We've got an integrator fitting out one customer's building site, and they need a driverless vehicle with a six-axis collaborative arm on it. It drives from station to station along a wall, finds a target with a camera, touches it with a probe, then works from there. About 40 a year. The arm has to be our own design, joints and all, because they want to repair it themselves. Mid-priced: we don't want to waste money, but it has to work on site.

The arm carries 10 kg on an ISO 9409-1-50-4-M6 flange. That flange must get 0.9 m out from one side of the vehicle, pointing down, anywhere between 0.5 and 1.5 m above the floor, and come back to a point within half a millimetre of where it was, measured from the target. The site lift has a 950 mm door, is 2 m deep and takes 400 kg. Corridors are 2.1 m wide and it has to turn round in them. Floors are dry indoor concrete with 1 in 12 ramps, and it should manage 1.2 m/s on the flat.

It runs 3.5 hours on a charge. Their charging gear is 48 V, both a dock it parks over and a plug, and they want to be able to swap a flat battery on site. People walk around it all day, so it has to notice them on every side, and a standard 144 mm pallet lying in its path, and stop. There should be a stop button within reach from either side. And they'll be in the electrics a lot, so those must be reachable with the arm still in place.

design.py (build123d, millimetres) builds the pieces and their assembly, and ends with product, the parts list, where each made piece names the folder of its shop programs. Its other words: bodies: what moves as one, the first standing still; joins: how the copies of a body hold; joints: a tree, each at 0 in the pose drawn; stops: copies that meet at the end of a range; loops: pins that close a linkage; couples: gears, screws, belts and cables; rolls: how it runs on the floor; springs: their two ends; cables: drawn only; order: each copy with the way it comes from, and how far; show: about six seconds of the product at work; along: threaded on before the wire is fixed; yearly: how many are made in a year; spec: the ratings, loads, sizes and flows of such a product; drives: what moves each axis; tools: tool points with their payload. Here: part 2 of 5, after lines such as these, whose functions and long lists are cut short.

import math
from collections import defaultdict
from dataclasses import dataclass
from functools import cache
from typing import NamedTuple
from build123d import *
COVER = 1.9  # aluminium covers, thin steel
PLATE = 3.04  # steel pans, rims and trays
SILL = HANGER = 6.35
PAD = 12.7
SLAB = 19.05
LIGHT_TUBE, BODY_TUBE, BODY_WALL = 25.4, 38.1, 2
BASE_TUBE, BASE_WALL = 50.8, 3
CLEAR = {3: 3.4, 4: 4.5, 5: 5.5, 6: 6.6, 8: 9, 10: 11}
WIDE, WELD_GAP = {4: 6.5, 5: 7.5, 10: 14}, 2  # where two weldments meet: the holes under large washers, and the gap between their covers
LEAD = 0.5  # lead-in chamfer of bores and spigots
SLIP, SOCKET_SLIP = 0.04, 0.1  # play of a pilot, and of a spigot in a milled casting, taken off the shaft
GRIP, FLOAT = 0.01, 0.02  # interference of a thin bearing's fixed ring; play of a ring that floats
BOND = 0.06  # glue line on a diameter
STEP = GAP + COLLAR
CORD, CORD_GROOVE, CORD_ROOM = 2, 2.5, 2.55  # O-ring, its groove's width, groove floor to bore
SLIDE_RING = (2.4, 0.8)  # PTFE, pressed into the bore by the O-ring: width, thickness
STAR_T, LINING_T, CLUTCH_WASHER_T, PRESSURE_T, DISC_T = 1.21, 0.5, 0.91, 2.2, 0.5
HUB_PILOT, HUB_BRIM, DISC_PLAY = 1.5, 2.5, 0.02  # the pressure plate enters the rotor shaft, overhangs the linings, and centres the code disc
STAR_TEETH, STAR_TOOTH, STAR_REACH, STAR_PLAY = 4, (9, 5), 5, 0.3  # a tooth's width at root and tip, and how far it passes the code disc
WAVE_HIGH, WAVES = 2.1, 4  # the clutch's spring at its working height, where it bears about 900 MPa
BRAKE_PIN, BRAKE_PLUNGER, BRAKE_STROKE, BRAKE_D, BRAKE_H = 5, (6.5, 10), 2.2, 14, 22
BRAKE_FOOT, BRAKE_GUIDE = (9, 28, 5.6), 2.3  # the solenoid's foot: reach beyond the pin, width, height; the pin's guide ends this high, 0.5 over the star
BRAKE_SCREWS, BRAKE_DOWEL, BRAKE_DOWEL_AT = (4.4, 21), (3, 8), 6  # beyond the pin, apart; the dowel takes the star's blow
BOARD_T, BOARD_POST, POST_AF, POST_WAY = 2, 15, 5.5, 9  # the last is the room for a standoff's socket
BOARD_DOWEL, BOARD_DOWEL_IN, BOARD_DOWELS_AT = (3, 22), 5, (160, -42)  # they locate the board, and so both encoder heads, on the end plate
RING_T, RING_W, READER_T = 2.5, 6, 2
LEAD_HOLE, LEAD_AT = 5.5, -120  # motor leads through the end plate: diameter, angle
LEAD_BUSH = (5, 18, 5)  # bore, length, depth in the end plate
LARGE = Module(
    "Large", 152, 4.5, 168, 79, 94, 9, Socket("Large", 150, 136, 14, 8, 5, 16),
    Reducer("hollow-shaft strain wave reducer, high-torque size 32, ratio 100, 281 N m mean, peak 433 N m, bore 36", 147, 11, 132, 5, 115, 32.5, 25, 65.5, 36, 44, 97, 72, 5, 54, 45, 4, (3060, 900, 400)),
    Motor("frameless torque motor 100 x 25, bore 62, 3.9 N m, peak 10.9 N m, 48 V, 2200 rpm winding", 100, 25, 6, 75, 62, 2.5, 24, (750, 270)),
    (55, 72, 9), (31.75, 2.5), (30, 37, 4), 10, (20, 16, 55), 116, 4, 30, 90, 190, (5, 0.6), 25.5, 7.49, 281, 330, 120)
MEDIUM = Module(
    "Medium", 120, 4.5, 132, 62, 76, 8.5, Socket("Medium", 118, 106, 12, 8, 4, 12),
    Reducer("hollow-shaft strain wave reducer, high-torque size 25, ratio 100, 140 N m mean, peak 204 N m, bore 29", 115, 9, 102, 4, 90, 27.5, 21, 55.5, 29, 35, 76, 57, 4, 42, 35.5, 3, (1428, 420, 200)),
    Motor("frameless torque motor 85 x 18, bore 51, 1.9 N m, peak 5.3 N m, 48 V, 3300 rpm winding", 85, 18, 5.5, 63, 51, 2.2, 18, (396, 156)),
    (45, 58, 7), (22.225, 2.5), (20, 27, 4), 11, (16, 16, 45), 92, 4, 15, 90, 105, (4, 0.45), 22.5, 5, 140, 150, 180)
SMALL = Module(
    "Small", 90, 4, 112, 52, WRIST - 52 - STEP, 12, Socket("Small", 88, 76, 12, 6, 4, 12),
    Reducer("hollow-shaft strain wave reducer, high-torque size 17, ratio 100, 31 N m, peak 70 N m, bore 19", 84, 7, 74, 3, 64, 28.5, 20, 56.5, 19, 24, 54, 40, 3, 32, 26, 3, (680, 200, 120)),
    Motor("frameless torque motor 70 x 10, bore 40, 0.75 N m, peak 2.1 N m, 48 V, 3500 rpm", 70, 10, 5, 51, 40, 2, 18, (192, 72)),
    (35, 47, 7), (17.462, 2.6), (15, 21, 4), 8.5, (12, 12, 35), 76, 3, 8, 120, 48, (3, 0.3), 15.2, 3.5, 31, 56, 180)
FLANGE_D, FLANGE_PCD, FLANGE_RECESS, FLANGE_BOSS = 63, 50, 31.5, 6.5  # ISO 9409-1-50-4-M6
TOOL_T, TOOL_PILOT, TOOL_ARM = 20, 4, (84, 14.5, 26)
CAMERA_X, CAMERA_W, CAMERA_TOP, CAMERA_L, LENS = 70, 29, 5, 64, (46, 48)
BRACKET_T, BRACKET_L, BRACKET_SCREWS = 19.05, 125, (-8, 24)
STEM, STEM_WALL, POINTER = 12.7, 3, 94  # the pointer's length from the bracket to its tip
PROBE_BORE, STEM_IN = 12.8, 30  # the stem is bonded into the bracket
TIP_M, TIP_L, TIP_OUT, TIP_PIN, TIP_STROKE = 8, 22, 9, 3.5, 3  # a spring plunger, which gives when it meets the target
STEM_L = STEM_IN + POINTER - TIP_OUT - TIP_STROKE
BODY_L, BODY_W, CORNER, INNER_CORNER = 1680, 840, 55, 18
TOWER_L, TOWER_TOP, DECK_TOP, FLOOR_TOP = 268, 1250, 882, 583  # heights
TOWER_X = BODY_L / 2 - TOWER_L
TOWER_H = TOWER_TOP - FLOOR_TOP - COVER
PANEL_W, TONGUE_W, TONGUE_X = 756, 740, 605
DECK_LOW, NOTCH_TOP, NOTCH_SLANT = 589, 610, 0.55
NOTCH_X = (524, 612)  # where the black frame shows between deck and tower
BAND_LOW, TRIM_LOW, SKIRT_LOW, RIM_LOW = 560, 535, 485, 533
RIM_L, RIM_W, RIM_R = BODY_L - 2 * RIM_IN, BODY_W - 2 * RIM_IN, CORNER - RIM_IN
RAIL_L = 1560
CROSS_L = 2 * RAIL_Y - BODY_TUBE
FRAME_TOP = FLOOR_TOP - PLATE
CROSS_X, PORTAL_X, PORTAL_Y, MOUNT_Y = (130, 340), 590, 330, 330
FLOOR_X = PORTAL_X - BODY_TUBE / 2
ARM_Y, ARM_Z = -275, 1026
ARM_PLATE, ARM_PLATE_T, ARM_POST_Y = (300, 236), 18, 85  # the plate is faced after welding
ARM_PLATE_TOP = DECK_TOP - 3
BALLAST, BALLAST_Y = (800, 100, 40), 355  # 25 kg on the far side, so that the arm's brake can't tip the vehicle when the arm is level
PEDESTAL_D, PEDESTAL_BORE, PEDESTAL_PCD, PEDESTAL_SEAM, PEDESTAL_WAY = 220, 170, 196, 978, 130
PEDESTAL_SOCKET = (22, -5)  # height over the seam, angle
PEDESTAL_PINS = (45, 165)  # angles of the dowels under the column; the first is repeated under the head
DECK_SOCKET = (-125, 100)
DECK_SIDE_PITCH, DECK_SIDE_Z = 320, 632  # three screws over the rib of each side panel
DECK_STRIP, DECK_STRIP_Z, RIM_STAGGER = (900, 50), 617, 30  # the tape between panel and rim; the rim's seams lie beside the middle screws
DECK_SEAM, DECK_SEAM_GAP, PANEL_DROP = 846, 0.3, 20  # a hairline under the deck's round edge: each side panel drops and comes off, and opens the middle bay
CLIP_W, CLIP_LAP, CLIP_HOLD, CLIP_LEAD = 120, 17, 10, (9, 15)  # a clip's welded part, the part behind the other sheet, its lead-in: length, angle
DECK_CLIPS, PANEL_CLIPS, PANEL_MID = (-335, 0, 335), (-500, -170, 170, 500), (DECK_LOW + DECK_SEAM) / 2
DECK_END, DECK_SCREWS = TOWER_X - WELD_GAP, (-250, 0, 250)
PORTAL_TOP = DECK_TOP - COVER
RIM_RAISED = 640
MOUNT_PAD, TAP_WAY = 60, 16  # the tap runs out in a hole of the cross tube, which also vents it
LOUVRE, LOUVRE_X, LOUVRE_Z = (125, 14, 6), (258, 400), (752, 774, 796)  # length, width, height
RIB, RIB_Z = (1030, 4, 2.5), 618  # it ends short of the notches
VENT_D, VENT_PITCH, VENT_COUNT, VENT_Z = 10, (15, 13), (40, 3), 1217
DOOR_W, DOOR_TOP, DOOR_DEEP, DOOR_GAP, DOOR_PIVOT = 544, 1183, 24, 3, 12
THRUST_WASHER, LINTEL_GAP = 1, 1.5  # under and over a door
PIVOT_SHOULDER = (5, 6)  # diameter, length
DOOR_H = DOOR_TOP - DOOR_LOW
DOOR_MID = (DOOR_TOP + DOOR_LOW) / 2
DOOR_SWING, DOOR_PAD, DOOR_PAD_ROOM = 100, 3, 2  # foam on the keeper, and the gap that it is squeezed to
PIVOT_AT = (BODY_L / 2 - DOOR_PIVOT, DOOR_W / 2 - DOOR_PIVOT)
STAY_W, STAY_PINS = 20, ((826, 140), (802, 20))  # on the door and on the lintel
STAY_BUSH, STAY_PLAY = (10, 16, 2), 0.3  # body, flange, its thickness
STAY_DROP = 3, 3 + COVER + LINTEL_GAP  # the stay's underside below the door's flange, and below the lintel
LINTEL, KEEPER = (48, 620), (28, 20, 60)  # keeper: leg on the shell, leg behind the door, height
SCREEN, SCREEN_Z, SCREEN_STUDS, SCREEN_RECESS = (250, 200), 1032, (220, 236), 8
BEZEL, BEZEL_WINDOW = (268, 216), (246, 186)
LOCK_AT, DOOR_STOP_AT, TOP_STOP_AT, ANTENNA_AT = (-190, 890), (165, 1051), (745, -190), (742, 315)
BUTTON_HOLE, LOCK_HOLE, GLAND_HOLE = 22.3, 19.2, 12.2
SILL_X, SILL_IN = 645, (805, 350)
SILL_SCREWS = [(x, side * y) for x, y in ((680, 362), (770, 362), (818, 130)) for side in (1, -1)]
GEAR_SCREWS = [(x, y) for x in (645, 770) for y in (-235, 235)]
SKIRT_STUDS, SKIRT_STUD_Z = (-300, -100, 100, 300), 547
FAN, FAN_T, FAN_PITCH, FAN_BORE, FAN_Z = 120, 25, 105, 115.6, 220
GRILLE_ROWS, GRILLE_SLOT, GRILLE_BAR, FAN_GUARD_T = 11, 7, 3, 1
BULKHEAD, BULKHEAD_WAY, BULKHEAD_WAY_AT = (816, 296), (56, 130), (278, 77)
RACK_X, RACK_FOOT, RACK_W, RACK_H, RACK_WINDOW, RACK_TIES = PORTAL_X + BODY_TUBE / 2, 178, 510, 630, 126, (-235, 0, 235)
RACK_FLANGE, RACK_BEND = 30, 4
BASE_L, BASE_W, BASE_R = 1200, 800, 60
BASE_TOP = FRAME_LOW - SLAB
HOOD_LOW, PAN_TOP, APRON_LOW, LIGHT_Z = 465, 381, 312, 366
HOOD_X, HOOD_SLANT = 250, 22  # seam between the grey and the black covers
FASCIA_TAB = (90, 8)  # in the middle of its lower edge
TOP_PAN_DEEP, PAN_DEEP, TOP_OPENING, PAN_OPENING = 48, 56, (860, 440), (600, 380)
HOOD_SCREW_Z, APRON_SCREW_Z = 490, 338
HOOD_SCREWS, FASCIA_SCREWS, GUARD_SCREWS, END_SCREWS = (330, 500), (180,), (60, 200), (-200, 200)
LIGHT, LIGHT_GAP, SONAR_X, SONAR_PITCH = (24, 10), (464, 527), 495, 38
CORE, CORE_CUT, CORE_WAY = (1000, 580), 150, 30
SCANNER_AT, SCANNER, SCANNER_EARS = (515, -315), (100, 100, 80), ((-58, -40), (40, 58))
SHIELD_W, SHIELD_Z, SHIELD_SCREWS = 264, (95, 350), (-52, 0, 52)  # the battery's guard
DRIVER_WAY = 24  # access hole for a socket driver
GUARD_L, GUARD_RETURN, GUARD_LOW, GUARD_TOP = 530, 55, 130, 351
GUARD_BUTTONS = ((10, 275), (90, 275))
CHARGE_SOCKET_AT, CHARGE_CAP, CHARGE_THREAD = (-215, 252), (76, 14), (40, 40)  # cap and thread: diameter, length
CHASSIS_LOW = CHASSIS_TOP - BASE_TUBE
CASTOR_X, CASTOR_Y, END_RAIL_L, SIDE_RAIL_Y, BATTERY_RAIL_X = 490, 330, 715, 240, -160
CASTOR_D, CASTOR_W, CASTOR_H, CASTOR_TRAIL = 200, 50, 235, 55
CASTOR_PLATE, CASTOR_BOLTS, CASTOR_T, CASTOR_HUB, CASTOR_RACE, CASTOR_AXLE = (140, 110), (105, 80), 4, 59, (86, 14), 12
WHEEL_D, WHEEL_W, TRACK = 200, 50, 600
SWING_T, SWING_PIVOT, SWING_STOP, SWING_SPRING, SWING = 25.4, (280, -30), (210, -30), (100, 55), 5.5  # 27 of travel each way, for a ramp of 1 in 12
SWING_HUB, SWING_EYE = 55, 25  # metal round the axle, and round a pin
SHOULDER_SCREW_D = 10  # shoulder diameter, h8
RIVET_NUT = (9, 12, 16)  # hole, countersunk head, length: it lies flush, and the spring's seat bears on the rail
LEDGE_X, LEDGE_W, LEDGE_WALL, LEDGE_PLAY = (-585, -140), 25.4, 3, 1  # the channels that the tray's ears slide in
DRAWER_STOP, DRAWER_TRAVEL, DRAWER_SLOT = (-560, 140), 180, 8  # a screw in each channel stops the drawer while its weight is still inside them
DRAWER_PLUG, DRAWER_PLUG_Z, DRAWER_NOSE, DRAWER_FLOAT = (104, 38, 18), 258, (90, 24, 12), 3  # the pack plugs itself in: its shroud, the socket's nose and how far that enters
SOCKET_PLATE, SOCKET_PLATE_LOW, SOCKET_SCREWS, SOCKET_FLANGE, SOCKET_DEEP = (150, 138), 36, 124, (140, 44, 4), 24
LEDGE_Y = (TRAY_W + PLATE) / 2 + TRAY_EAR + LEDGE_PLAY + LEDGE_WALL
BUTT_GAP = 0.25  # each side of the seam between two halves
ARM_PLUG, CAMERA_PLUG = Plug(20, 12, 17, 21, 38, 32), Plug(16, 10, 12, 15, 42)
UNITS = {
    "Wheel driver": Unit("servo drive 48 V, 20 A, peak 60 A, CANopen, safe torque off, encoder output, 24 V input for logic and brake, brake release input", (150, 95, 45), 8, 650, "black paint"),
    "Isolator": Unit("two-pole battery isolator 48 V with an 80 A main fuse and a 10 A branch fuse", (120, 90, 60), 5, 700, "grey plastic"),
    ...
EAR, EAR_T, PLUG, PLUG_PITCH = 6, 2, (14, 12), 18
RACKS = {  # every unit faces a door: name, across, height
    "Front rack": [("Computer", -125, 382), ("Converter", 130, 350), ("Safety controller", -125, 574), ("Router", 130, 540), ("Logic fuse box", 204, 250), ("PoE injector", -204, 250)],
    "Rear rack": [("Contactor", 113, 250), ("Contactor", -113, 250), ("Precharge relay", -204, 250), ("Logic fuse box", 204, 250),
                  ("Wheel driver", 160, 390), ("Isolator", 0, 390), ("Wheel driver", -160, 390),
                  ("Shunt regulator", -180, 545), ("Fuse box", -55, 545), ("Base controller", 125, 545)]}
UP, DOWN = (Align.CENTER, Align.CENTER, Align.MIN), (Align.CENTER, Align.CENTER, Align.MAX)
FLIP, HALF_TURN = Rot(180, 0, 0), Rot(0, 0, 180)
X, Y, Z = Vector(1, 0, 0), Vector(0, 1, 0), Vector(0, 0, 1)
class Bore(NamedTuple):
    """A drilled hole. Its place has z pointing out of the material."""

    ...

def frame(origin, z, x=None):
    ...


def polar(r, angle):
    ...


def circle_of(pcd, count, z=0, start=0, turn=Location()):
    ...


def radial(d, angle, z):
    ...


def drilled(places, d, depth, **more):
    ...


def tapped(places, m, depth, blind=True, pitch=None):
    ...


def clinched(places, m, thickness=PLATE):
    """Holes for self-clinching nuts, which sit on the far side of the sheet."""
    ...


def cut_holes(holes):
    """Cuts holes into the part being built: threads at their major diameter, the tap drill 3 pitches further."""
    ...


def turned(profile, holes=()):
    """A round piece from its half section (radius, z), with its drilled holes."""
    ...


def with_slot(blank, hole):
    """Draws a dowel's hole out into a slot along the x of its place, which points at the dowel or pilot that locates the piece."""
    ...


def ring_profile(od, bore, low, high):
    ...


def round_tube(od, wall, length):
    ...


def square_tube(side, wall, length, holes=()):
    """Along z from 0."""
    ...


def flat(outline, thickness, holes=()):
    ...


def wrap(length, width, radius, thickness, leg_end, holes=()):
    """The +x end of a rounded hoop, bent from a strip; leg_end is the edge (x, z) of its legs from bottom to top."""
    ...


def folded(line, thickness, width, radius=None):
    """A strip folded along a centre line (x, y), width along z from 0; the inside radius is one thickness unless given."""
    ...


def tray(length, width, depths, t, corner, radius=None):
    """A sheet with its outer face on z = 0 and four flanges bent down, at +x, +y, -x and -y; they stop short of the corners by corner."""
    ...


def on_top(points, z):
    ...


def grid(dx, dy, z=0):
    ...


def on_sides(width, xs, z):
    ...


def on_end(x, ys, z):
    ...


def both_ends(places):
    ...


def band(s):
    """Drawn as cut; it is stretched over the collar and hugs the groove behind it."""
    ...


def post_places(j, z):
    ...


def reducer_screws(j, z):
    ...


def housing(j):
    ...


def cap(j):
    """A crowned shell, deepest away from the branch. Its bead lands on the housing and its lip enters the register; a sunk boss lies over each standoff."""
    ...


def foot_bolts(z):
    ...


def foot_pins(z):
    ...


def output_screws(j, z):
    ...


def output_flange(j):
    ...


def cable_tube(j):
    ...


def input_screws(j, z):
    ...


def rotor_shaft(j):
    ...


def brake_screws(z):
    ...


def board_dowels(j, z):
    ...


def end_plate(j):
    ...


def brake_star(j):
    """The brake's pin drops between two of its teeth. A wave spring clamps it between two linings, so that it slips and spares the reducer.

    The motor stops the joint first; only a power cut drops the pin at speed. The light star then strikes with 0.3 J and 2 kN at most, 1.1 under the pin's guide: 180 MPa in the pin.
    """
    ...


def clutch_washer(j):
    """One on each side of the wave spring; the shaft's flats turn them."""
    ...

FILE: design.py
def pressure_plate_profile(j):
    """The upper lining's counterface and the code disc's hub. Its pilot keeps the cable tube's bearing in, its boss takes the screws' heads, and its brim keeps the linings' dust under it."""
    bore, pilot, boss, end, top = j.steady[1] / 2 - 1, (j.steady[1] - SLIP) / 2, (j.disc_bore - DISC_PLAY) / 2, 0.1 - HUB_PILOT, PRESSURE_T + DISC_T
    return [(bore, end), (pilot - 0.3, end), (pilot, end + 0.3), (pilot, 0), (j.disc_r, 0), (j.disc_r, PRESSURE_T), (boss, PRESSURE_T), (boss, top), (bore, top)]


def pressure_plate_holes(j):
    return drilled(input_screws(j, PRESSURE_T + DISC_T), CLEAR[j.reducer.in_m], PRESSURE_T + DISC_T)


def pressure_plate(j):
    return turned(pressure_plate_profile(j), pressure_plate_holes(j))


@cache
def make_lining(j):
    return turned(ring_profile(2 * j.clutch_r, 2 * j.stub_r + STAR_PLAY, 0, LINING_T))


@cache
def make_wave_spring(j):
    (width, thickness), bore = j.wave, j.stub_r + STAR_PLAY / 2
    wave = (WAVE_HIGH - thickness) / 2
    rims = [Edge.make_spline([(*polar(r, a), wave + wave * math.cos(WAVES * math.radians(a))) for a in range(0, 360, 5)], periodic=True) for r in (bore, bore + width)]
    with BuildPart() as spring:
        extrude(Face.make_surface_from_curves(*rims), amount=thickness, dir=Z)
    return spring.part


@cache
def make_lead_bush():
    """Keeps the motor's leads off the end plate's edge and the brake star."""
    return turned(ring_profile(LEAD_HOLE - BOND, LEAD_BUSH[0], -LEAD_BUSH[2], LEAD_BUSH[1] - LEAD_BUSH[2]))


def board_sizes(j):
    """Outside and centre hole (radii), the solenoid's hole, and the notches (angle, floor, width) for motor leads and harness."""
    r = j.sleeve_d / 2 - 0.5 if j.posts == 3 else j.sleeve_d / 2 + 2
    return r, j.steady[0] / 2 + 0.5, (polar(j.pin_r, j.brake_at), BRAKE_D / 2 + 0.75), [(LEAD_AT, j.lead_r - 3, 6), (0, r - 9, 12)]


def board_plugs(j):
    """Middles of the upright plugs: motor, brake, and the wrist's outlet for the tool."""
    return {"motor": (0, -j.motor_plug), "brake": polar(j.pin_r + 2, j.brake_at + math.degrees(12.5 / j.pin_r)), "tool": (-27, -12)}


def bus_plugs(j):
    """The bus plugs lie flat on the board and face the cable tube or the branch's notch: where the leads leave each, and their heading."""
    r, centre, *_ = board_sizes(j)
    return {("power", "tube"): ((-centre - 3, 0), 0), ("power", "branch"): ((r - 9, 0), 0),
            ("CAN", "tube"): ((-9.5, 10.5), 0) if j is SMALL else (polar(centre + 4, 130), -50), ("CAN", "branch"): ((r - 10, 9.5 if j is SMALL else 12), -55)}


def driver_board(j):
    r, centre, (brake, brake_r), notches = board_sizes(j)
    with BuildPart() as board:
        with BuildSketch():
            Circle(r)
            Circle(centre, mode=Mode.SUBTRACT)
            with Locations(brake):
                Circle(brake_r, mode=Mode.SUBTRACT)
            with Locations(*post_places(j, 0)):
                Circle(CLEAR[3] / 2, mode=Mode.SUBTRACT)
            with Locations(*board_dowels(j, 0)):
                Circle((BOARD_DOWEL[0] + 0.05) / 2, mode=Mode.SUBTRACT)
            for angle, floor, width in notches:
                with Locations(Rot(0, 0, angle) * Pos(floor + r / 2, 0)):
                    SlotOverall(r, width, mode=Mode.SUBTRACT)
        extrude(amount=BOARD_T)
    return board.part


@cache
def make_reducer_case(j):
    r, out = j.reducer, j.reducer.out_d / 2 + 0.45
    profile = [(out, 0), (r.body / 2, 0), (r.body / 2, j.seat - r.flange), (r.od / 2, j.seat - r.flange), (r.od / 2, j.seat), (r.body / 2 - 0.01, j.seat), (r.body / 2 - 0.01, j.seat + r.depth - 0.8),
               (r.body / 2 - 0.8, j.seat + r.depth), (r.shaft / 2 + 0.45, j.seat + r.depth), (r.shaft / 2 + 0.45, j.seat - 2), (out, j.seat - 2)]
    return turned(profile, drilled(reducer_screws(j, j.seat - r.flange), r.m + 0.5, r.flange))


def reducer_output_threads(j):
    return tapped(output_screws(j, -STEP), j.reducer.out_m, 1.5 * j.reducer.out_m, False)


@cache
def make_reducer_output(j):
    r = j.reducer
    return turned([(r.shaft / 2 + 0.45, -STEP), (r.out_d / 2 - LEAD, -STEP), (r.out_d / 2, LEAD - STEP), (r.out_d / 2, j.seat - 2.3), (r.shaft / 2 + 0.45, j.seat - 2.3)], reducer_output_threads(j))


def reducer_input_threads(j):
    return tapped(input_screws(j, j.input_end), j.reducer.in_m, 5, False)


@cache
def make_wave_generator(j):
    r, step = j.reducer, j.seat + j.reducer.depth + 0.4
    return turned([(r.bore / 2, -STEP - 1), (r.shaft / 2, -STEP - 1), (r.shaft / 2, step), (r.in_d / 2, step), (r.in_d / 2, j.input_end), (r.bore / 2, j.input_end)], reducer_input_threads(j))


@cache
def make_stator(m):
    """Lamination stack with its coils standing out at both ends."""
    outer, inner = m.od / 2 - m.rim, m.gap_d / 2 + 1.3
    with BuildPart() as stack:
        add(round_tube(m.od - BOND, (m.od - BOND - m.gap_d) / 2, m.stack))
        with BuildSketch(Plane.XY.offset(-m.winding)):
            Circle(outer)
            Circle(inner, mode=Mode.SUBTRACT)
            with PolarLocations(outer, m.slots, 180 / m.slots):
                Rectangle(m.od / 2, 1.2, mode=Mode.SUBTRACT)
        extrude(amount=m.stack + 2 * m.winding)
    return stack.part


@cache
def make_rotor(m):
    outer = m.gap_d / 2 - 0.6
    with BuildPart() as magnets:
        with BuildSketch(Plane.XY.offset(-2)):
            Circle(outer)
            Circle(m.bore / 2, mode=Mode.SUBTRACT)
            with PolarLocations(outer, m.slots // 6 * 8 - 4):
                Rectangle(5, 0.6, mode=Mode.SUBTRACT)
        extrude(amount=m.stack + 4)
    return magnets.part


@cache
def make_bearing_ring(sizes, outer):
    bore, od, width = sizes
    face, ridge = bore / 2 + (0.17 if outer else 0.16) * (od - bore), 0.15 * (od - bore)
    race = [(face, 0), (face, 0.3 * width), (face + ridge, 0.5 * width), (face, 0.7 * width), (face, width)]
    return turned([*race, *[((od if outer else bore) / 2, z) for z in (width, 0)]])


@cache
def make_code_disc(j):
    return turned(ring_profile(2 * j.disc_r, j.disc_bore, 0, DISC_T))


@cache
def make_encoder_ring(j):
    return turned(ring_profile(j.tube[0] + 2 * RING_W, j.ring_bore, 0, RING_T))


def reader_places(j):
    """Under the board: the motor's reader over the code disc, the output's over the magnetic ring."""
    return [Rot(0, 0, angle) * Pos(r, 0, j.board) for r, angle in ((j.disc_r - 3.5, 55), (j.tube[0] / 2 + RING_W - 0.5, 110))]


@cache
def make_reader(height):
    with BuildPart() as head:
        Box(6, 8, height, align=DOWN)
    return head.part


@cache
def make_solenoid():
    """One unit for all joints: a coil that lifts the pin against a spring, on a foot that bridges the star's teeth and guides the pin just over them."""
    (reach, width, high), (plunger, length) = BRAKE_FOOT, BRAKE_PLUNGER
    with BuildPart() as coil:
        with BuildSketch():
            with Locations((reach, 0)):
                Rectangle(reach + 0.3 * BRAKE_PIN, width, align=(Align.MAX, Align.CENTER))
        extrude(amount=high)
        with Locations((-LARGE.pin_r, 0)):
            Cylinder(LARGE.disc_r + STAR_REACH + 0.6, BRAKE_GUIDE, align=UP, mode=Mode.SUBTRACT)
        with Locations((0, 0, high)):
            Cylinder(BRAKE_D / 2, BRAKE_H, align=UP)
            with Locations((0, 0, 3)):
                Cylinder(plunger / 2 + 0.05, length + BRAKE_STROKE, align=UP, mode=Mode.SUBTRACT)
        Cylinder(BRAKE_PIN / 2 + 0.05, high + 3, align=UP, mode=Mode.SUBTRACT)
        cut_holes(drilled(brake_screws(high), CLEAR[3], high) + drilled([Pos(BRAKE_DOWEL_AT, 0) * FLIP], BRAKE_DOWEL[0] + FLOAT, BRAKE_DOWEL[1] / 2 + 0.5))
    return coil.part


@cache
def make_brake_pin():
    (plunger, length), r, low, collar = BRAKE_PLUNGER, BRAKE_PIN / 2, BRAKE_GUIDE + 0.1, BRAKE_FOOT[2] + 3 + BRAKE_STROKE
    return turned([(0, low), (r - 0.3, low), (r, low + 0.3), (r, collar), (plunger / 2, collar), (plunger / 2, collar + length), (0, collar + length)])


@cache
def make_o_ring(j):
    with BuildPart() as seal:
        Torus(j.lip / 2 - CORD_ROOM + CORD / 2, CORD / 2)
    return seal.part


@cache
def make_slide_ring(j):
    width, thickness = SLIDE_RING
    return turned(ring_profile(j.lip, j.lip - 2 * thickness, -width / 2, width / 2))


@cache
def make_standoff(length, stud):
    with BuildPart() as post:
        with BuildSketch():
            RegularPolygon(POST_AF / 2, 6, major_radius=False, rotation=30)
        extrude(amount=length)
        Cylinder(1.5, stud, align=DOWN)
        with Locations((0, 0, length)):
            Hole(1.5, 6)
    return post.part


@cache
def make_large_housing():
    return housing(LARGE)


def make_medium_housing():
    return housing(MEDIUM)


@cache
def make_small_housing():
    return housing(SMALL)


@cache
def make_large_cap():
    return cap(LARGE)


def make_medium_cap():
    return cap(MEDIUM)


@cache
def make_small_cap():
    return cap(SMALL)


@cache
def make_large_output_flange():
    return output_flange(LARGE)


def make_medium_output_flange():
    return output_flange(MEDIUM)


@cache
def make_small_output_flange():
    return output_flange(SMALL)


@cache
def make_large_cable_tube():
    return cable_tube(LARGE)


def make_medium_cable_tube():
    return cable_tube(MEDIUM)


@cache
def make_small_cable_tube():
    return cable_tube(SMALL)


@cache
def make_large_rotor_shaft():
    return rotor_shaft(LARGE)


def make_medium_rotor_shaft():
    return rotor_shaft(MEDIUM)


@cache
def make_small_rotor_shaft():
    return rotor_shaft(SMALL)


@cache
def make_large_end_plate():
    return end_plate(LARGE)


def make_medium_end_plate():
    return end_plate(MEDIUM)


@cache
def make_small_end_plate():
    return end_plate(SMALL)


@cache
def make_large_brake_star():
    return brake_star(LARGE)


def make_medium_brake_star():
    return brake_star(MEDIUM)


@cache
def make_small_brake_star():
    return brake_star(SMALL)


@cache
def make_large_clutch_washer():
    return clutch_washer(LARGE)


@cache
def make_medium_clutch_washer():
    return clutch_washer(MEDIUM)


@cache
def make_small_clutch_washer():
    return clutch_washer(SMALL)


@cache
def make_large_pressure_plate():
    return pressure_plate(LARGE)


@cache
def make_medium_pressure_plate():
    return pressure_plate(MEDIUM)


@cache
def make_small_pressure_plate():
    return pressure_plate(SMALL)


@cache
def make_large_driver_board():
    return driver_board(LARGE)


def make_medium_driver_board():
    return driver_board(MEDIUM)


@cache
def make_small_driver_board():
    return driver_board(SMALL)


@cache
def make_large_band():
    return band(LARGE.socket)


@cache
def make_medium_band():
    return band(MEDIUM.socket)


@cache
def make_small_band():
    return band(SMALL.socket)


# ================================================================ tool
def tool_plate_outline():
    reach, near, far = TOOL_ARM
    with BuildSketch() as outline:
        Circle(FLANGE_D / 2)
        with Locations((0, near)):
            Rectangle(reach, far - near, align=Align.MIN)
        fillet(outline.vertices().filter_by(lambda v: v.X < reach / 2 and v.Y > 1), 8)
        fillet(outline.vertices().group_by(Axis.X)[-1], 2)
    return outline.sketch


CAMERA_SCREWS = [frame((CAMERA_X + dx, TOOL_ARM[2], -TOOL_T / 2), Y) for dx in (-7, 7)]
TOOL_SLOT = Bore(Pos(-FLANGE_PCD / 2, 0), 6, 9, blind=True, reamed=True)


def tool_plate_holes():
    """From above, from below, and across the camera's arm."""
    bracket = [Pos(x, 0, TOOL_PILOT if abs(x) < FLANGE_RECESS / 2 else 0) for x in BRACKET_SCREWS]
    return (drilled(bracket, CLEAR[5], TOOL_T + TOOL_PILOT) + [TOOL_SLOT],
            drilled(circle_of(FLANGE_PCD, 4, 0, 45), CLEAR[6], TOOL_T), drilled(CAMERA_SCREWS, CLEAR[3], TOOL_ARM[2] - TOOL_ARM[1]))


TOOL_SINK = 10, 8  # counterbores of the bracket's screws: diameter, depth


def make_tool_plate():
    with BuildPart() as plate:
        extrude(tool_plate_outline(), amount=-TOOL_T)
        Cylinder((FLANGE_RECESS - SLIP) / 2, TOOL_PILOT, align=UP)
        with Locations(*[(x, 0, -TOOL_SINK[1]) for x in BRACKET_SCREWS]):
            Cylinder(TOOL_SINK[0] / 2, TOOL_T, align=UP, mode=Mode.SUBTRACT)
        cut_holes(sum(tool_plate_holes(), []))
    return with_slot(plate.part, TOOL_SLOT)


def probe_bracket_outline():
    """x toward the camera, y up; the tool plate lies on y = 0."""
    with BuildSketch() as outline:
        Polygon((-20, 0), (-20, 22 - BRACKET_L), (-10, -BRACKET_L), (10, -BRACKET_L), (10, -72), (50, -8), (50, 0), align=None)
        fillet(outline.vertices().filter_by(lambda v: -BRACKET_L + 1 < v.Y < -1), 12)
    return outline.sketch


def probe_bracket_holes():
    return tapped([frame((x, 0, BRACKET_T / 2), Y) for x in BRACKET_SCREWS], 5, 10) + drilled([frame((0, -BRACKET_L, BRACKET_T / 2), -Y)], PROBE_BORE, STEM_IN, blind=True)


def make_probe_bracket():
    return flat(probe_bracket_outline(), BRACKET_T, probe_bracket_holes())


def probe_stem_holes():
    return tapped([FLIP], TIP_M, TIP_L - TIP_OUT + 3)


def make_probe_stem():
    """A tube, so that a key reaches the plunger from behind."""
    return turned(ring_profile(STEM, STEM - 2 * STEM_WALL, 0, STEM_L), probe_stem_holes())


def make_tip_body():
    """Its nose lies on z = 0."""
    r, bore, room, lip, floor = TIP_M / 2, TIP_PIN / 2 + 0.05, TIP_PIN / 2 + 0.65, -1.2, -0.75 * TIP_L
    with BuildPart() as body:
        add(turned([(0, -TIP_L), (r - 0.8, -TIP_L), (r, 0.8 - TIP_L), (r, -0.8), (r - 0.8, 0), (bore, 0), (bore, lip), (room, lip), (room, floor), (0, floor)]))
        add(hexagon(2.5, -TIP_L, 2.5 - TIP_L), mode=Mode.SUBTRACT)
    return body.part


def make_tip_pin():
    r, collar, lip = TIP_PIN / 2, TIP_PIN / 2 + 0.55, -1.2
    with BuildPart() as pin:
        add(turned([(0, lip - 1.6), (collar, lip - 1.6), (collar, lip), (r, lip), (r, TIP_STROKE), (0, TIP_STROKE)]))
        fillet(pin.edges().group_by(Axis.Z)[-1], 1.5)
    return pin.part


CAMERA_BOOT, CAMERA_BOOT_AT = 16, frame((CAMERA_X, 0, CAMERA_TOP + 19), X)


def camera_threads():
    return tapped([Pos(0, CAMERA_W / 2 - TOOL_ARM[2], 0) * p for p in CAMERA_SCREWS], 3, 6, False)


def make_camera():
    with BuildPart() as camera:
        with Locations((CAMERA_X, 0, CAMERA_TOP)):
            Box(CAMERA_W, CAMERA_W, CAMERA_L, align=DOWN)
        chamfer(camera.edges().filter_by(Axis.Z), 2)
        with Locations((CAMERA_X, 0, CAMERA_TOP)):
            Box(14, 18, 26, align=UP)  # locking network plug, angled so that it passes 16 under wrist 2
        with Locations(CAMERA_BOOT_AT):
            Cylinder(5, CAMERA_BOOT, align=UP)
        with Locations((CAMERA_X, 0, CAMERA_TOP - CAMERA_L)):
            add(turned([(0, 0), (13, 0), (13, -5), (LENS[0] / 2, -5), (LENS[0] / 2, -12), (LENS[0] / 2 - 2, -12), (LENS[0] / 2 - 2, -26), (LENS[0] / 2, -26), (LENS[0] / 2, -5 - LENS[1]),
                        (LENS[0] / 2 - 3, -5 - LENS[1]), (12, 3 - LENS[1]), (0, 1 - LENS[1])]))
        cut_holes(camera_threads())
    return camera.part


# ================================================================ body: welded frame
@cache
def make_body_rail():
    return square_tube(BODY_TUBE, BODY_WALL, RAIL_L)


def cross_tube_holes():
    return drilled([frame((0, BODY_TUBE / 2, CROSS_L / 2 + side * MOUNT_Y), Y) for side in (1, -1)], TAP_WAY, BODY_WALL)


@cache
def make_body_cross_tube():
    return square_tube(BODY_TUBE, BODY_WALL, CROSS_L, cross_tube_holes())


@cache
def make_arm_post():
    return square_tube(BODY_TUBE, BODY_WALL, ARM_PLATE_TOP - ARM_PLATE_T - FRAME_TOP)


@cache
def make_portal_post():
    return square_tube(BODY_TUBE, BODY_WALL, PORTAL_TOP - PAD - FLOOR_TOP)


BEARER_L = 2 * (FLOOR_X - COVER)


@cache
def make_deck_bearer():
    return square_tube(LIGHT_TUBE, BODY_WALL, BEARER_L)


def portal_beam_holes():
    return tapped([Pos(0, y, PAD) for y in DECK_SCREWS], 4, PAD, False) + tapped(on_end(BODY_TUBE / 2, RACK_TIES, PAD / 2), 5, 9)


@cache
def make_portal_beam():
    return flat(Rectangle(BODY_TUBE, 2 * PORTAL_Y + BODY_TUBE), PAD, portal_beam_holes())


def mount_pad_holes():
    return tapped([FLIP], 10, SLAB, False)


@cache
def make_mount_pad():
    return flat(Rectangle(BODY_TUBE, MOUNT_PAD), SLAB, mount_pad_holes())


def pedestal_bolts(z):
    return circle_of(PEDESTAL_PCD, 6, z, 15, FLIP)


def pedestal_pins(z, turn=Location()):
    return [Pos(*polar(PEDESTAL_PCD / 2, angle), z) * turn for angle in PEDESTAL_PINS]


def arm_plate_outline():
    return RectangleRounded(*ARM_PLATE, 10) - Circle(PEDESTAL_WAY / 2)


def make_arm_plate():
    return flat(arm_plate_outline(), ARM_PLATE_T, arm_plate_holes())


def make_ballast():
    return flat(Rectangle(*BALLAST[:2]), BALLAST[2])


def arm_plate_holes():
    return drilled([place * FLIP for place in pedestal_bolts(ARM_PLATE_T)], CLEAR[10], ARM_PLATE_T) + drilled(pedestal_pins(ARM_PLATE_T), 8, ARM_PLATE_T, reamed=True)


def rim_holes():
    return tapped(on_sides(RIM_W, (0, DECK_SIDE_PITCH), DECK_SIDE_Z - RIM_LOW)[1:], 4, PLATE, False)  # the middle screw has the longer leg


@cache
def make_rim():
    """Half of the black band round the body; it rises behind the gap between deck and tower, and again behind the side panels."""
    low, high, top = FLOOR_TOP - RIM_LOW, NOTCH_TOP - 0.5 - RIM_LOW, DECK_STRIP_Z + DECK_STRIP[1] / 2 + 1 - RIM_LOW
    start, step = BUTT_GAP - RIM_STAGGER, DECK_STRIP[0] / 2 + 2
    studs = drilled(on_end(RIM_L / 2, SKIRT_STUDS, SKIRT_STUD_Z - RIM_LOW), CLEAR[5], PLATE)
    with BuildPart() as rim:
        add(wrap(RIM_L, RIM_W, RIM_R, PLATE, [(start, 0), (start, top), (step, top), (step + top - high, high), (RIM_RAISED, high), (RIM_RAISED, low)], studs + rim_holes()))
        with Locations((BUTT_GAP, RIM_W / 2, 0)):
            Box(2 * RIM_STAGGER, 4 * PLATE, top, align=UP, mode=Mode.SUBTRACT)
    return rim.part


def end_outline(start, length, width, radius, start_radius=0):
    """The part of a rounded rectangle that lies beyond x = start."""
    with BuildSketch() as outline:
        with Locations((start, 0)):
            Rectangle(length / 2 - start, width, align=(Align.MIN, Align.CENTER))
        fillet(outline.vertices().group_by(Axis.X)[-1], radius)
        if start_radius:
            fillet(outline.vertices().group_by(Axis.X)[0], start_radius)
    return outline.sketch


def tower_floor_holes():
    return clinched(on_top(GEAR_SCREWS, PLATE), 5)


@cache
def make_tower_floor():
    return flat(end_outline(FLOOR_X, RIM_L - 2 * PLATE, RIM_W - 2 * PLATE, RIM_R - PLATE), PLATE, tower_floor_holes() + drilled(on_top([*SILL_SCREWS, PIVOT_AT], PLATE), WIDE[5], PLATE))


def fan_screws(z):
    return [Pos(0, FAN_Z) * place for place in grid(FAN_PITCH, FAN_PITCH, z)]


def grille():
    """Rows of slots over the fan's bore, which a finger doesn't pass."""
    with BuildSketch() as slots:
        for row in range(GRILLE_ROWS):
            y = (row - (GRILLE_ROWS - 1) / 2) * (GRILLE_SLOT + GRILLE_BAR)
            length = math.floor(math.sqrt(FAN_BORE**2 / 4 - y**2)) - GRILLE_BAR
            with Locations((0, y)), GridLocations(length + GRILLE_BAR, 0, 2, 1):
                SlotOverall(length, GRILLE_SLOT)
    return slots.sketch


BULKHEAD_WAYS = [Pos(side * BULKHEAD_WAY_AT[0], BULKHEAD_WAY_AT[1]) for side in (1, -1)]


def bulkhead_holes():
    return clinched(fan_screws(COVER), 4, COVER)


@cache
def make_bulkhead():
    """Between deck and tower: it carries the fan and lets the cables through."""
    with BuildPart() as sheet:
        with BuildSketch():
            Rectangle(*BULKHEAD, align=(Align.CENTER, Align.MIN))
            with Locations((0, FAN_Z)):
                add(grille(), mode=Mode.SUBTRACT)
            with Locations(*BULKHEAD_WAYS):
                RectangleRounded(*BULKHEAD_WAY, 10, mode=Mode.SUBTRACT)
        extrude(amount=COVER)
        cut_holes(bulkhead_holes())
    return sheet.part


# ================================================================ body: pedestal and deck
PEDESTAL_L, HEAD_L, HEAD_PILOT = PEDESTAL_SEAM - ARM_PLATE_TOP, ARM_Z - PEDESTAL_SEAM, 4
PEDESTAL_SOCKET_AT = radial(PEDESTAL_D, PEDESTAL_SOCKET[1], PEDESTAL_SOCKET[0])
PEDESTAL_SLOT = Bore(pedestal_pins(0, Rot(0, 0, sum(PEDESTAL_PINS) / 2 - 90) * FLIP)[1], 8, 12)


def pedestal_column_profile():
    r, bore = PEDESTAL_D / 2, PEDESTAL_BORE / 2
    return [(bore, 0), (r - LEAD, 0), (r, LEAD), (r, PEDESTAL_L - 1), (r - 1, PEDESTAL_L), (bore + LEAD, PEDESTAL_L), (bore, PEDESTAL_L - LEAD)]


def pedestal_column_holes():
    return drilled(pedestal_bolts(0), CLEAR[10], PEDESTAL_L) + drilled(pedestal_pins(0, FLIP) + pedestal_pins(PEDESTAL_L)[:1], 8, 12, blind=True, reamed=True)


def make_pedestal_column():
    return with_slot(turned(pedestal_column_profile(), pedestal_column_holes()), PEDESTAL_SLOT)


def pedestal_head_profile():
    r, pilot, way = PEDESTAL_D / 2, PEDESTAL_BORE / 2 - SLIP, PEDESTAL_WAY / 2
    return [(way, -HEAD_PILOT), (pilot - LEAD, -HEAD_PILOT), (pilot, LEAD - HEAD_PILOT), (pilot, 0), (r - 1, 0), (r, 1), (r, HEAD_L - 2), (r - 2, HEAD_L), (way, HEAD_L)]


def pedestal_head_holes():
    return (tapped(pedestal_bolts(0), 10, 26) + tapped(foot_bolts(HEAD_L), 8, 17) + drilled(foot_pins(HEAD_L) + pedestal_pins(0, FLIP)[:1], 8, 12, blind=True, reamed=True)
            + tapped([PEDESTAL_SOCKET_AT], CAMERA_PLUG.panel, (PEDESTAL_D - PEDESTAL_WAY) / 2 + 1, False, 1.5))


def make_pedestal_head():
    return turned(pedestal_head_profile(), pedestal_head_holes())


def slant(x, z):
    """The slanted gap between deck and tower: where its edge, which starts at x, is at the height z."""
    return x + (NOTCH_TOP - z) * NOTCH_SLANT


def deck_screws(z):
    return both_ends(on_top([(PORTAL_X, y) for y in DECK_SCREWS], z))


def make_deck():
    """Its top face lies on z = 0; both long edges are rolled down to the side panels."""
    holes = drilled(deck_screws(0), WIDE[4], COVER) + drilled([Pos(*DECK_SOCKET)], ARM_PLUG.panel + 0.2, COVER) + drilled([Pos(0, ARM_Y)], PEDESTAL_D + 2 * WELD_GAP, COVER)
    with BuildPart() as deck:
        with BuildSketch(Plane.YZ):
            RectangleRounded(BODY_W, BODY_W, INNER_CORNER, align=(Align.CENTER, Align.MAX))
            offset(amount=-COVER, mode=Mode.SUBTRACT)
        extrude(amount=DECK_END, both=True)
        split(bisect_by=Plane.XY.offset(DECK_SEAM - DECK_TOP), keep=Keep.TOP)
        Box(2 * TONGUE_X, TONGUE_W, COVER, align=DOWN)  # tongues, screwed down under the towers
        cut_holes(holes)
    return deck.part


def on_panel(x, z):
    return Pos(x, z - PANEL_MID, COVER)


PANEL_SCREWS = [on_panel(k * DECK_SIDE_PITCH, DECK_SIDE_Z) for k in (-1, 0, 1)]


def deck_panel_holes():
    return drilled(PANEL_SCREWS, CLEAR[4] + 1, COVER)


def deck_panel_sheet():
    """A side of the deck before its louvres are formed; its origin lies in the middle of the inner face."""
    end = [(slant(NOTCH_X[0], DECK_LOW), DECK_LOW), (NOTCH_X[0], NOTCH_TOP), (DECK_END, NOTCH_TOP), (DECK_END, DECK_SEAM - DECK_SEAM_GAP)]
    with BuildPart() as sheet:
        with BuildSketch():
            Polygon(*[(side * x, z - PANEL_MID) for side, points in ((1, end), (-1, reversed(end))) for x, z in points], align=None)
        extrude(amount=COVER)
        cut_holes(deck_panel_holes())
    return sheet.part


def louvre_hood():
    length, width, height = LOUVRE
    with BuildPart() as hood:
        with BuildSketch(Plane.YZ):
            Polygon((-width / 2, 0), (width / 2, 0), (-width / 2, height), align=None)
        extrude(amount=length / 2, both=True)
        with BuildSketch(Plane.XZ):
            Trapezoid(length, height, 45, align=(Align.CENTER, Align.MIN))
        extrude(amount=width, both=True, mode=Mode.INTERSECT)
    return hood.part


def rib_bead():
    length, width, height = RIB
    with BuildPart() as bead:
        with BuildSketch():
            RectangleRounded(length + 2 * height, width + 2 * height, 1 + height)
        extrude(amount=height, taper=45)
    return bead.part


LOUVRES = [on_panel(side * x, z) for side in (1, -1) for x in LOUVRE_X for z in LOUVRE_Z]
RIBS = [on_panel(0, RIB_Z)]

@cache
def make_deck_panel():
    with BuildPart() as panel:
        add(deck_panel_sheet())
        for form, places in ((louvre_hood(), LOUVRES), (rib_bead(), RIBS)):
            add([place * form for place in places])
            add([place * Pos(0, 0, -COVER) * form for place in places], mode=Mode.SUBTRACT)
    return panel.part


@cache
def make_deck_clip():
    """Spot welded behind one sheet, it reaches across the seam x = 0 and behind the other. Those on the deck and on the panel alternate, and hold the seam flush."""
    run, rise = polar(*CLIP_LEAD)
    return folded([(-CLIP_LAP, COVER / 2), (CLIP_HOLD, COVER / 2), (CLIP_HOLD + run, COVER / 2 + rise)], COVER, CLIP_W)


def clip_places(xs, way):
    """On the -y side; way is 1 for the panel's clips, which point up."""
    return [frame((x + way * CLIP_W / 2, COVER - BODY_W / 2, DECK_SEAM - DECK_SEAM_GAP / 2), -way * X, way * Z) for x in xs]


@cache
def make_skirt():
    studs = drilled(on_end(RIM_L / 2 + COVER, SKIRT_STUDS, SKIRT_STUD_Z - SKIRT_LOW), 5, COVER)
    leg_end = [(slant(NOTCH_X[1], z), z - SKIRT_LOW) for z in (SKIRT_LOW, BAND_LOW)]
    return wrap(RIM_L + 2 * COVER, RIM_W + 2 * COVER, RIM_R + COVER, COVER, leg_end, studs)


@cache
def make_side_trim():
    end = [(slant(NOTCH_X[0], z), z - TRIM_LOW) for z in (TRIM_LOW, BAND_LOW)]
    return flat(Polygon(*end, *[(-x, z) for x, z in reversed(end)], align=None), COVER)


# ================================================================ body: towers
def tower_outline(inset=0):
    return end_outline(TOWER_X + inset, BODY_L - 2 * inset, BODY_W - 2 * inset, CORNER - inset, INNER_CORNER - inset)


@cache
def make_tower_shell():
    notch = NOTCH_TOP - FLOOR_TOP
    with BuildPart() as shell:
        extrude(tower_outline(), amount=TOWER_H)
        extrude(tower_outline(COVER), amount=TOWER_H, mode=Mode.SUBTRACT)
        with Locations((TOWER_X, 0)):
            Box(10, PANEL_W, TOWER_H, align=UP, mode=Mode.SUBTRACT)
        with Locations((BODY_L / 2, 0)):
            Box(10, DOOR_W + 2 * DOOR_GAP, DOOR_TOP + DOOR_GAP - FLOOR_TOP, align=UP, mode=Mode.SUBTRACT)
        with BuildSketch(Plane.XZ):
            Polygon((0, 0), (slant(NOTCH_X[1], FLOOR_TOP), 0), (NOTCH_X[1], notch), (0, notch), align=None)
        extrude(amount=BODY_W, both=True, mode=Mode.SUBTRACT)
    return shell.part


def make_rear_lid():
    return flat(tower_outline(), COVER, drilled([Pos(*TOP_STOP_AT, COVER)], BUTTON_HOLE, COVER))


def make_front_lid():
    return flat(tower_outline(), COVER, drilled([Pos(*TOP_STOP_AT, COVER)], BUTTON_HOLE, COVER) + drilled([Pos(*ANTENNA_AT, COVER)], GLAND_HOLE, COVER))


PANEL_LOW = DECK_TOP + WELD_GAP


@cache
def make_vent_panel():
    (along, up), (columns, rows) = VENT_PITCH, VENT_COUNT
    with BuildPart() as panel:
        with BuildSketch():
            Rectangle(PANEL_W, TOWER_TOP - COVER - PANEL_LOW, align=(Align.CENTER, Align.MIN))
            for row in range(rows):
                with Locations((0, VENT_Z - PANEL_LOW + (row - 1) * up)), GridLocations(along, 0, columns - row % 2, 1):
                    Circle(VENT_D / 2, mode=Mode.SUBTRACT)
        extrude(amount=COVER)
    return panel.part


def sill_holes():
    return tapped(on_top(SILL_SCREWS, SILL), 5, SILL, False) + tapped([Pos(*PIVOT_AT, SILL)], 4, SILL, False)


@cache
def make_sill():
    outline = end_outline(SILL_X, BODY_L - 2 * COVER, BODY_W - 2 * COVER, CORNER - COVER) - RectangleRounded(2 * SILL_IN[0], 2 * SILL_IN[1], 10)
    return flat(outline, SILL, sill_holes())


LINTEL_AT = Pos(BODY_L / 2 - COVER, 0, DOOR_TOP + LINTEL_GAP)


def lintel_holes():
    return [hole for (x, y), m in ((PIVOT_AT, 4), (STAY_PINS[1], 5)) for hole in tapped([Pos(x - LINTEL_AT.position.X, y, SILL)], m, SILL, False)]


@cache
def make_lintel():
    return flat(Rectangle(*LINTEL, align=(Align.MAX, Align.CENTER)), SILL, lintel_holes())


@cache
def make_keeper():
    """The door shuts against its pad and the latch's cam turns in behind it."""
    shell, door = -1.5 * COVER, -DOOR_DEEP - DOOR_PAD_ROOM - COVER / 2
    return folded([(shell, -KEEPER[0]), (shell, -COVER), (door, -COVER), (door, KEEPER[1])], COVER, KEEPER[2])


def stay_slot():
    """From the pin on the door to the pin on the lintel: with the door shut, and open."""
    on_leaf, on_lintel = (Vector(pin) - Vector(PIVOT_AT) for pin in STAY_PINS)
    return [(on_leaf.rotate(Axis.Z, angle) - on_lintel).length for angle in (0, DOOR_SWING)]


@cache
def make_door_stay():
    """The end of its slot stops the door, and spares the pivots."""
    near, far, width = stay_slot()[0] - 3, stay_slot()[1] - STAY_PLAY / 2, STAY_BUSH[0] + STAY_PLAY
    with BuildPart() as stay:
        with BuildSketch():
            with Locations(((far + 6) / 2, 0)):
                SlotCenterToCenter(far + 6, STAY_W)
            Circle(width / 2, mode=Mode.SUBTRACT)
            with Locations(((near + far) / 2, 0)):
                SlotCenterToCenter(far - near, width, mode=Mode.SUBTRACT)
        extrude(amount=COVER)
    return stay.part


def stay_bush_profile(length):
    body, flange, thick = STAY_BUSH
    return [(CLEAR[5] / 2, 0), (body / 2, 0), (body / 2, length), (flange / 2, length), (flange / 2, length + thick), (CLEAR[5] / 2, length + thick)]


@cache
def make_short_stay_bush():
    return turned(stay_bush_profile(STAY_DROP[0]))


@cache
def make_long_stay_bush():
    return turned(stay_bush_profile(STAY_DROP[1]))


def on_door(y, z):
    return Pos(y, z - DOOR_MID)


def screen_studs():
    return [on_door(0, SCREEN_Z) * place for place in grid(*SCREEN_STUDS)]


def door_holes():
    pivots = [frame((PIVOT_AT[1], side * DOOR_H / 2, -DOOR_PIVOT), side * Y) for side in (1, -1)]
    stud = frame((STAY_PINS[0][1], DOOR_H / 2, STAY_PINS[0][0] - BODY_L / 2), Y)
    return drilled(pivots, PIVOT_SHOULDER[0] + 0.3, COVER) + drilled([stud], 5, COVER) + drilled([on_door(*LOCK_AT)], LOCK_HOLE, COVER)


def make_rear_door():
    with BuildPart() as door:
        add(tray(DOOR_W, DOOR_H, [DOOR_DEEP] * 4, COVER, 2 * COVER))
        cut_holes(door_holes())
    return door.part


def make_front_door():
    with BuildPart() as door:
        add(make_rear_door())
        with BuildSketch(on_door(0, SCREEN_Z)):
            RectangleRounded(*SCREEN, 3)
        extrude(amount=-COVER, mode=Mode.SUBTRACT)
        cut_holes(drilled(screen_studs(), 5, COVER) + drilled([on_door(*DOOR_STOP_AT)], BUTTON_HOLE, COVER))
    return door.part


def make_screen_bezel():
    with BuildPart() as bezel:
        with BuildSketch():
            RectangleRounded(*BEZEL, 6)
            RectangleRounded(*BEZEL_WINDOW, 3, mode=Mode.SUBTRACT)
        extrude(amount=PLATE)
    return bezel.part


def ear_screws(name, z):
    length, width, _ = UNITS[name].size
    if name == "Arm controller":  # it shares the screws of the rack's foot
        return grid(length + 2 * EAR, GEAR_SCREWS[-1][0] - GEAR_SCREWS[0][0], z)
    return [Pos(side * (length / 2 + EAR), 0, z) for side in (1, -1)]


def on_rack(y, z):
    return frame((PLATE, y, z), X, Y)


def rack_holes(which):
    return clinched([on_rack(y, z) * ear for name, y, z in RACKS[which] for ear in ear_screws(name, 0)], 4)


RACK_FOOT_SCREWS = on_top([(x - RACK_X, y) for x, y in GEAR_SCREWS], PLATE)
RACK_TIE_SCREWS = [on_rack(y, PORTAL_TOP - PAD / 2 - FLOOR_TOP) for y in RACK_TIES]


def rack(which):
    """A tower's equipment tray, flanged all round and screwed to floor and portal. The fan blows through its window, and comes out through it."""
    with BuildPart() as plate:
        with Locations(frame((0, 0, RACK_H / 2), -X, Z)):
            add(tray(RACK_H, RACK_W, (RACK_FLANGE, RACK_FLANGE, RACK_FOOT, RACK_FLANGE), PLATE, PLATE + RACK_BEND, RACK_BEND))
        with BuildSketch(on_rack(0, FAN_Z - PLATE)):
            RectangleRounded(RACK_WINDOW, RACK_WINDOW, 8)
        extrude(amount=-PLATE, mode=Mode.SUBTRACT)
        cut_holes(rack_holes(which) + drilled(RACK_FOOT_SCREWS + RACK_TIE_SCREWS, WIDE[5], PLATE))
    return plate.part


def make_front_rack():
    return rack("Front rack")


def make_rear_rack():
    return rack("Rear rack")


# ================================================================ base: welded frame
@cache
def make_end_rail():
    return square_tube(BASE_TUBE, BASE_WALL, END_RAIL_L)


SIDE_RAIL_L = 2 * CASTOR_X - BASE_TUBE


def side_rail_holes():
    return drilled([frame((BASE_TUBE / 2, 0, SIDE_RAIL_L / 2 + SWING_SPRING[0]), X)], RIVET_NUT[0], BASE_WALL, sink=RIVET_NUT[1])


@cache
def make_side_rail():
    return square_tube(BASE_TUBE, BASE_WALL, SIDE_RAIL_L, side_rail_holes())


def make_battery_rail():
    return square_tube(BASE_TUBE, BASE_WALL, 2 * SIDE_RAIL_Y - BASE_TUBE)


@cache
def make_castor_post():
    return square_tube(BASE_TUBE, BASE_WALL, CHASSIS_LOW - CASTOR_H - PAD)


def castor_pad_holes():
    return tapped(grid(*CASTOR_BOLTS, PAD), 10, PAD, False)


@cache
def make_castor_pad():
    return flat(RectangleRounded(*CASTOR_PLATE, 10), PAD, castor_pad_holes())


def ledge_holes():
    """The left channel has its stop screw in one flange, the right in the other."""
    return tapped([frame((DRAWER_STOP[0], side * LEDGE_W / 2, LEDGE_Y - DRAWER_STOP[1]), side * Y) for side in (1, -1)], 5, LEDGE_WALL, False)


@cache
def make_battery_ledge():
    """A channel along x, its back on z = 0."""
    with BuildPart() as channel:
        with BuildSketch(Plane.YZ.offset(LEDGE_X[0])):
            Rectangle(LEDGE_W, LEDGE_W, align=(Align.CENTER, Align.MIN))
            with Locations((0, LEDGE_WALL)):
                Rectangle(LEDGE_W - 2 * LEDGE_WALL, LEDGE_W, align=(Align.CENTER, Align.MIN), mode=Mode.SUBTRACT)
        extrude(amount=LEDGE_X[1] - LEDGE_X[0])
        cut_holes(ledge_holes())
    return channel.part


SOCKET_PLATE_AT = frame((BATTERY_RAIL_X + BASE_TUBE / 2, 0, DRAWER_PLUG_Z), X, Y)


def socket_plate_screws(z):
    return on_top([(side * SOCKET_SCREWS / 2, 0) for side in (1, -1)], z)


def socket_plate_holes():
    return tapped(socket_plate_screws(PLATE), 5, PLATE, False)


def make_socket_plate():
    """Hangs from the battery's rail and carries the drawer's socket, whose nose floats in the window."""
    with BuildPart() as plate:
        with BuildSketch():
            with Locations((0, SOCKET_PLATE[1] / 2 - SOCKET_PLATE_LOW)):
                RectangleRounded(*SOCKET_PLATE, 8)
            RectangleRounded(DRAWER_NOSE[0] + 2 * DRAWER_FLOAT + 2, DRAWER_NOSE[1] + 2 * DRAWER_FLOAT + 2, 3, mode=Mode.SUBTRACT)
        extrude(amount=PLATE)
        cut_holes(socket_plate_holes())
    return plate.part


def hanger_holes():
    return drilled(on_top([SWING_PIVOT, SWING_STOP], HANGER), SHOULDER_SCREW_D, HANGER, reamed=True)


@cache
def make_hanger():
    """One cheek of a swing arm's fork; its origin is the wheel's axle. Both cheeks are reamed in line after welding."""
    (pivot, z), stop, top = SWING_PIVOT, SWING_STOP[0], CHASSIS_LOW - WHEEL_D / 2
    with BuildPart() as hanger:
        with BuildSketch() as outline:
            Polygon((stop - SWING_EYE, z - SWING_EYE), (pivot + SWING_EYE, z - SWING_EYE), (pivot + 2 * SWING_EYE, top), (stop - SWING_EYE, top), align=None)
            fillet(outline.vertices().group_by(Axis.Y)[0], 20)
        extrude(amount=HANGER)
        cut_holes(hanger_holes())
    return hanger.part


PAN_L, PAN_W = BASE_L - 2 * COVER, BASE_W - 2 * COVER
MOUNTS = [(a * x, b * MOUNT_Y) for x in CROSS_X for a in (1, -1) for b in (1, -1)]


def cover_screws(inset, xs, z):
    """At the +x end: along both sides, and across the end."""
    return on_sides(BASE_W - 2 * inset, xs, z) + on_end(BASE_L / 2 - inset, END_SCREWS, z)


def sonar_screws(inset, z):
    return on_sides(BASE_W - 2 * inset, (SONAR_X - SONAR_PITCH / 2, SONAR_X + SONAR_PITCH / 2), z)


def lead_ways(inset, z):
    """For the leads of the range sensors and of the light strips."""
    return on_sides(BASE_W - 2 * inset, (SONAR_X,), z) + [frame((x, -BASE_W / 2 + inset, z), -Y) for x in (LIGHT_GAP[0] - 14, LIGHT_GAP[1] + 4)]


def scanner_screws(z):
    return both_ends([Pos(*SCANNER_AT) * Pos(x, y, z) for x, y in SCANNER_EARS])


def shield_screws(x, floor=0):
    return on_end(x, SHIELD_SCREWS, floor + APRON_SCREW_Z)


def chassis_pan_nuts():
    return clinched(both_ends(cover_screws(COVER, HOOD_SCREWS + GUARD_SCREWS, APRON_SCREW_Z - PAN_TOP)), 4) + clinched(scanner_screws(0) + both_ends(shield_screws(PAN_L / 2, -PAN_TOP)), 5)


def chassis_pan_holes():
    light = LIGHT_Z - PAN_TOP
    return chassis_pan_nuts() + tapped(both_ends(sonar_screws(COVER, light)), 3, PLATE, False) + drilled(both_ends(lead_ways(COVER, light)), 6, PLATE)


def pan(depth, opening, holes):
    with BuildPart() as sheet:
        add(tray(PAN_L, PAN_W, [depth] * 4, PLATE, BASE_R))
        with BuildSketch():
            RectangleRounded(*opening, 30)
        extrude(amount=-PLATE, mode=Mode.SUBTRACT)
        cut_holes(holes)
    return sheet.part


def make_chassis_pan():
    return pan(PAN_DEEP, PAN_OPENING, chassis_pan_holes() + drilled(on_top(MOUNTS, 0), DRIVER_WAY, PLATE))


def top_pan_holes():
    return clinched(both_ends(cover_screws(COVER, HOOD_SCREWS + FASCIA_SCREWS, HOOD_SCREW_Z - BASE_TOP)), 4)


def make_top_pan():
    return pan(TOP_PAN_DEEP, TOP_OPENING, top_pan_holes() + drilled(on_top(MOUNTS, 0), WIDE[10], PLATE) + drilled(scanner_screws(0), 14, PLATE))


CORE_H = BASE_TOP - PLATE - PAN_TOP
CORE_WAY_AT = Pos(CORE[0] / 2 - CORE_CUT / 2, CORE_CUT / 2 - CORE[1] / 2, 30) * frame((0, 0, 0), X - Y)


@cache
def make_core_wall():
    """Half of the wall that carries the top pan; its corners are cut for the scanners' view."""
    x, y = CORE[0] / 2, CORE[1] / 2
    half = [(BUTT_GAP, y), (x - CORE_CUT, y), (x, y - CORE_CUT)]
    with BuildPart() as wall:
        add(folded([*half, *[(a, -b) for a, b in reversed(half)]], PLATE, CORE_H))
        cut_holes(drilled([CORE_WAY_AT * Pos(0, 0, PLATE)], CORE_WAY, 2 * PLATE))
    return wall.part


# ================================================================ base: covers
@cache
def make_hood():
    return wrap(BASE_L, BASE_W, BASE_R, COVER, [(HOOD_X, 0), (HOOD_X + HOOD_SLANT, BASE_TOP - HOOD_LOW)], drilled(cover_screws(0, HOOD_SCREWS, HOOD_SCREW_Z - HOOD_LOW), CLEAR[4], COVER))


@cache
def make_fascia():
    tab, deep = FASCIA_TAB
    end = [(tab / 2 - deep, -deep), (tab / 2, 0), (HOOD_X - 1, 0), (HOOD_X + HOOD_SLANT - 1, BASE_TOP - HOOD_LOW)]
    screws = on_top([(side * x, HOOD_SCREW_Z - HOOD_LOW) for x in FASCIA_SCREWS for side in (1, -1)], COVER)
    return flat(Polygon(*end, *[(-x, z) for x, z in reversed(end)], align=None), COVER, drilled(screws, CLEAR[4], COVER))


@cache
def make_apron():
    light = LIGHT_Z - APRON_LOW
    holes = drilled(cover_screws(0, HOOD_SCREWS + GUARD_SCREWS, APRON_SCREW_Z - APRON_LOW), CLEAR[4], COVER) + drilled(sonar_screws(0, light), CLEAR[3], COVER) + drilled(lead_ways(0, light), 6, COVER)
    return wrap(BASE_L, BASE_W, BASE_R, COVER, [(0.5, 0), (0.5, PAN_TOP - APRON_LOW)], holes + drilled(shield_screws(BASE_L / 2, -APRON_LOW), CLEAR[5], COVER))


def on_guard(points):
    return [frame((x, -COVER, z - GUARD_LOW), -Y, X) for x, z in points]


GUARD_FIXINGS = on_guard([(side * x, APRON_SCREW_Z) for x in GUARD_SCREWS for side in (1, -1)])


@cache
def make_wheel_guard():
    """Its back lies on y = 0; the returns pass under the apron."""
    x, face = GUARD_L / 2, -COVER / 2
    with BuildPart() as guard:
        add(folded([(-x, GUARD_RETURN), (-x, face), (x, face), (x, GUARD_RETURN)], COVER, GUARD_TOP - GUARD_LOW))
        with Locations(*[(side * x, 0, APRON_LOW - 3 - GUARD_LOW) for side in (1, -1)]):
            Box(16, 4 * GUARD_RETURN, GUARD_TOP, align=UP, mode=Mode.SUBTRACT)
        cut_holes(drilled(GUARD_FIXINGS, CLEAR[4], COVER) + drilled(on_guard(GUARD_BUTTONS), BUTTON_HOLE, COVER) + drilled(on_guard([CHARGE_SOCKET_AT]), CHARGE_THREAD[0] + 0.4, COVER))
    return guard.part
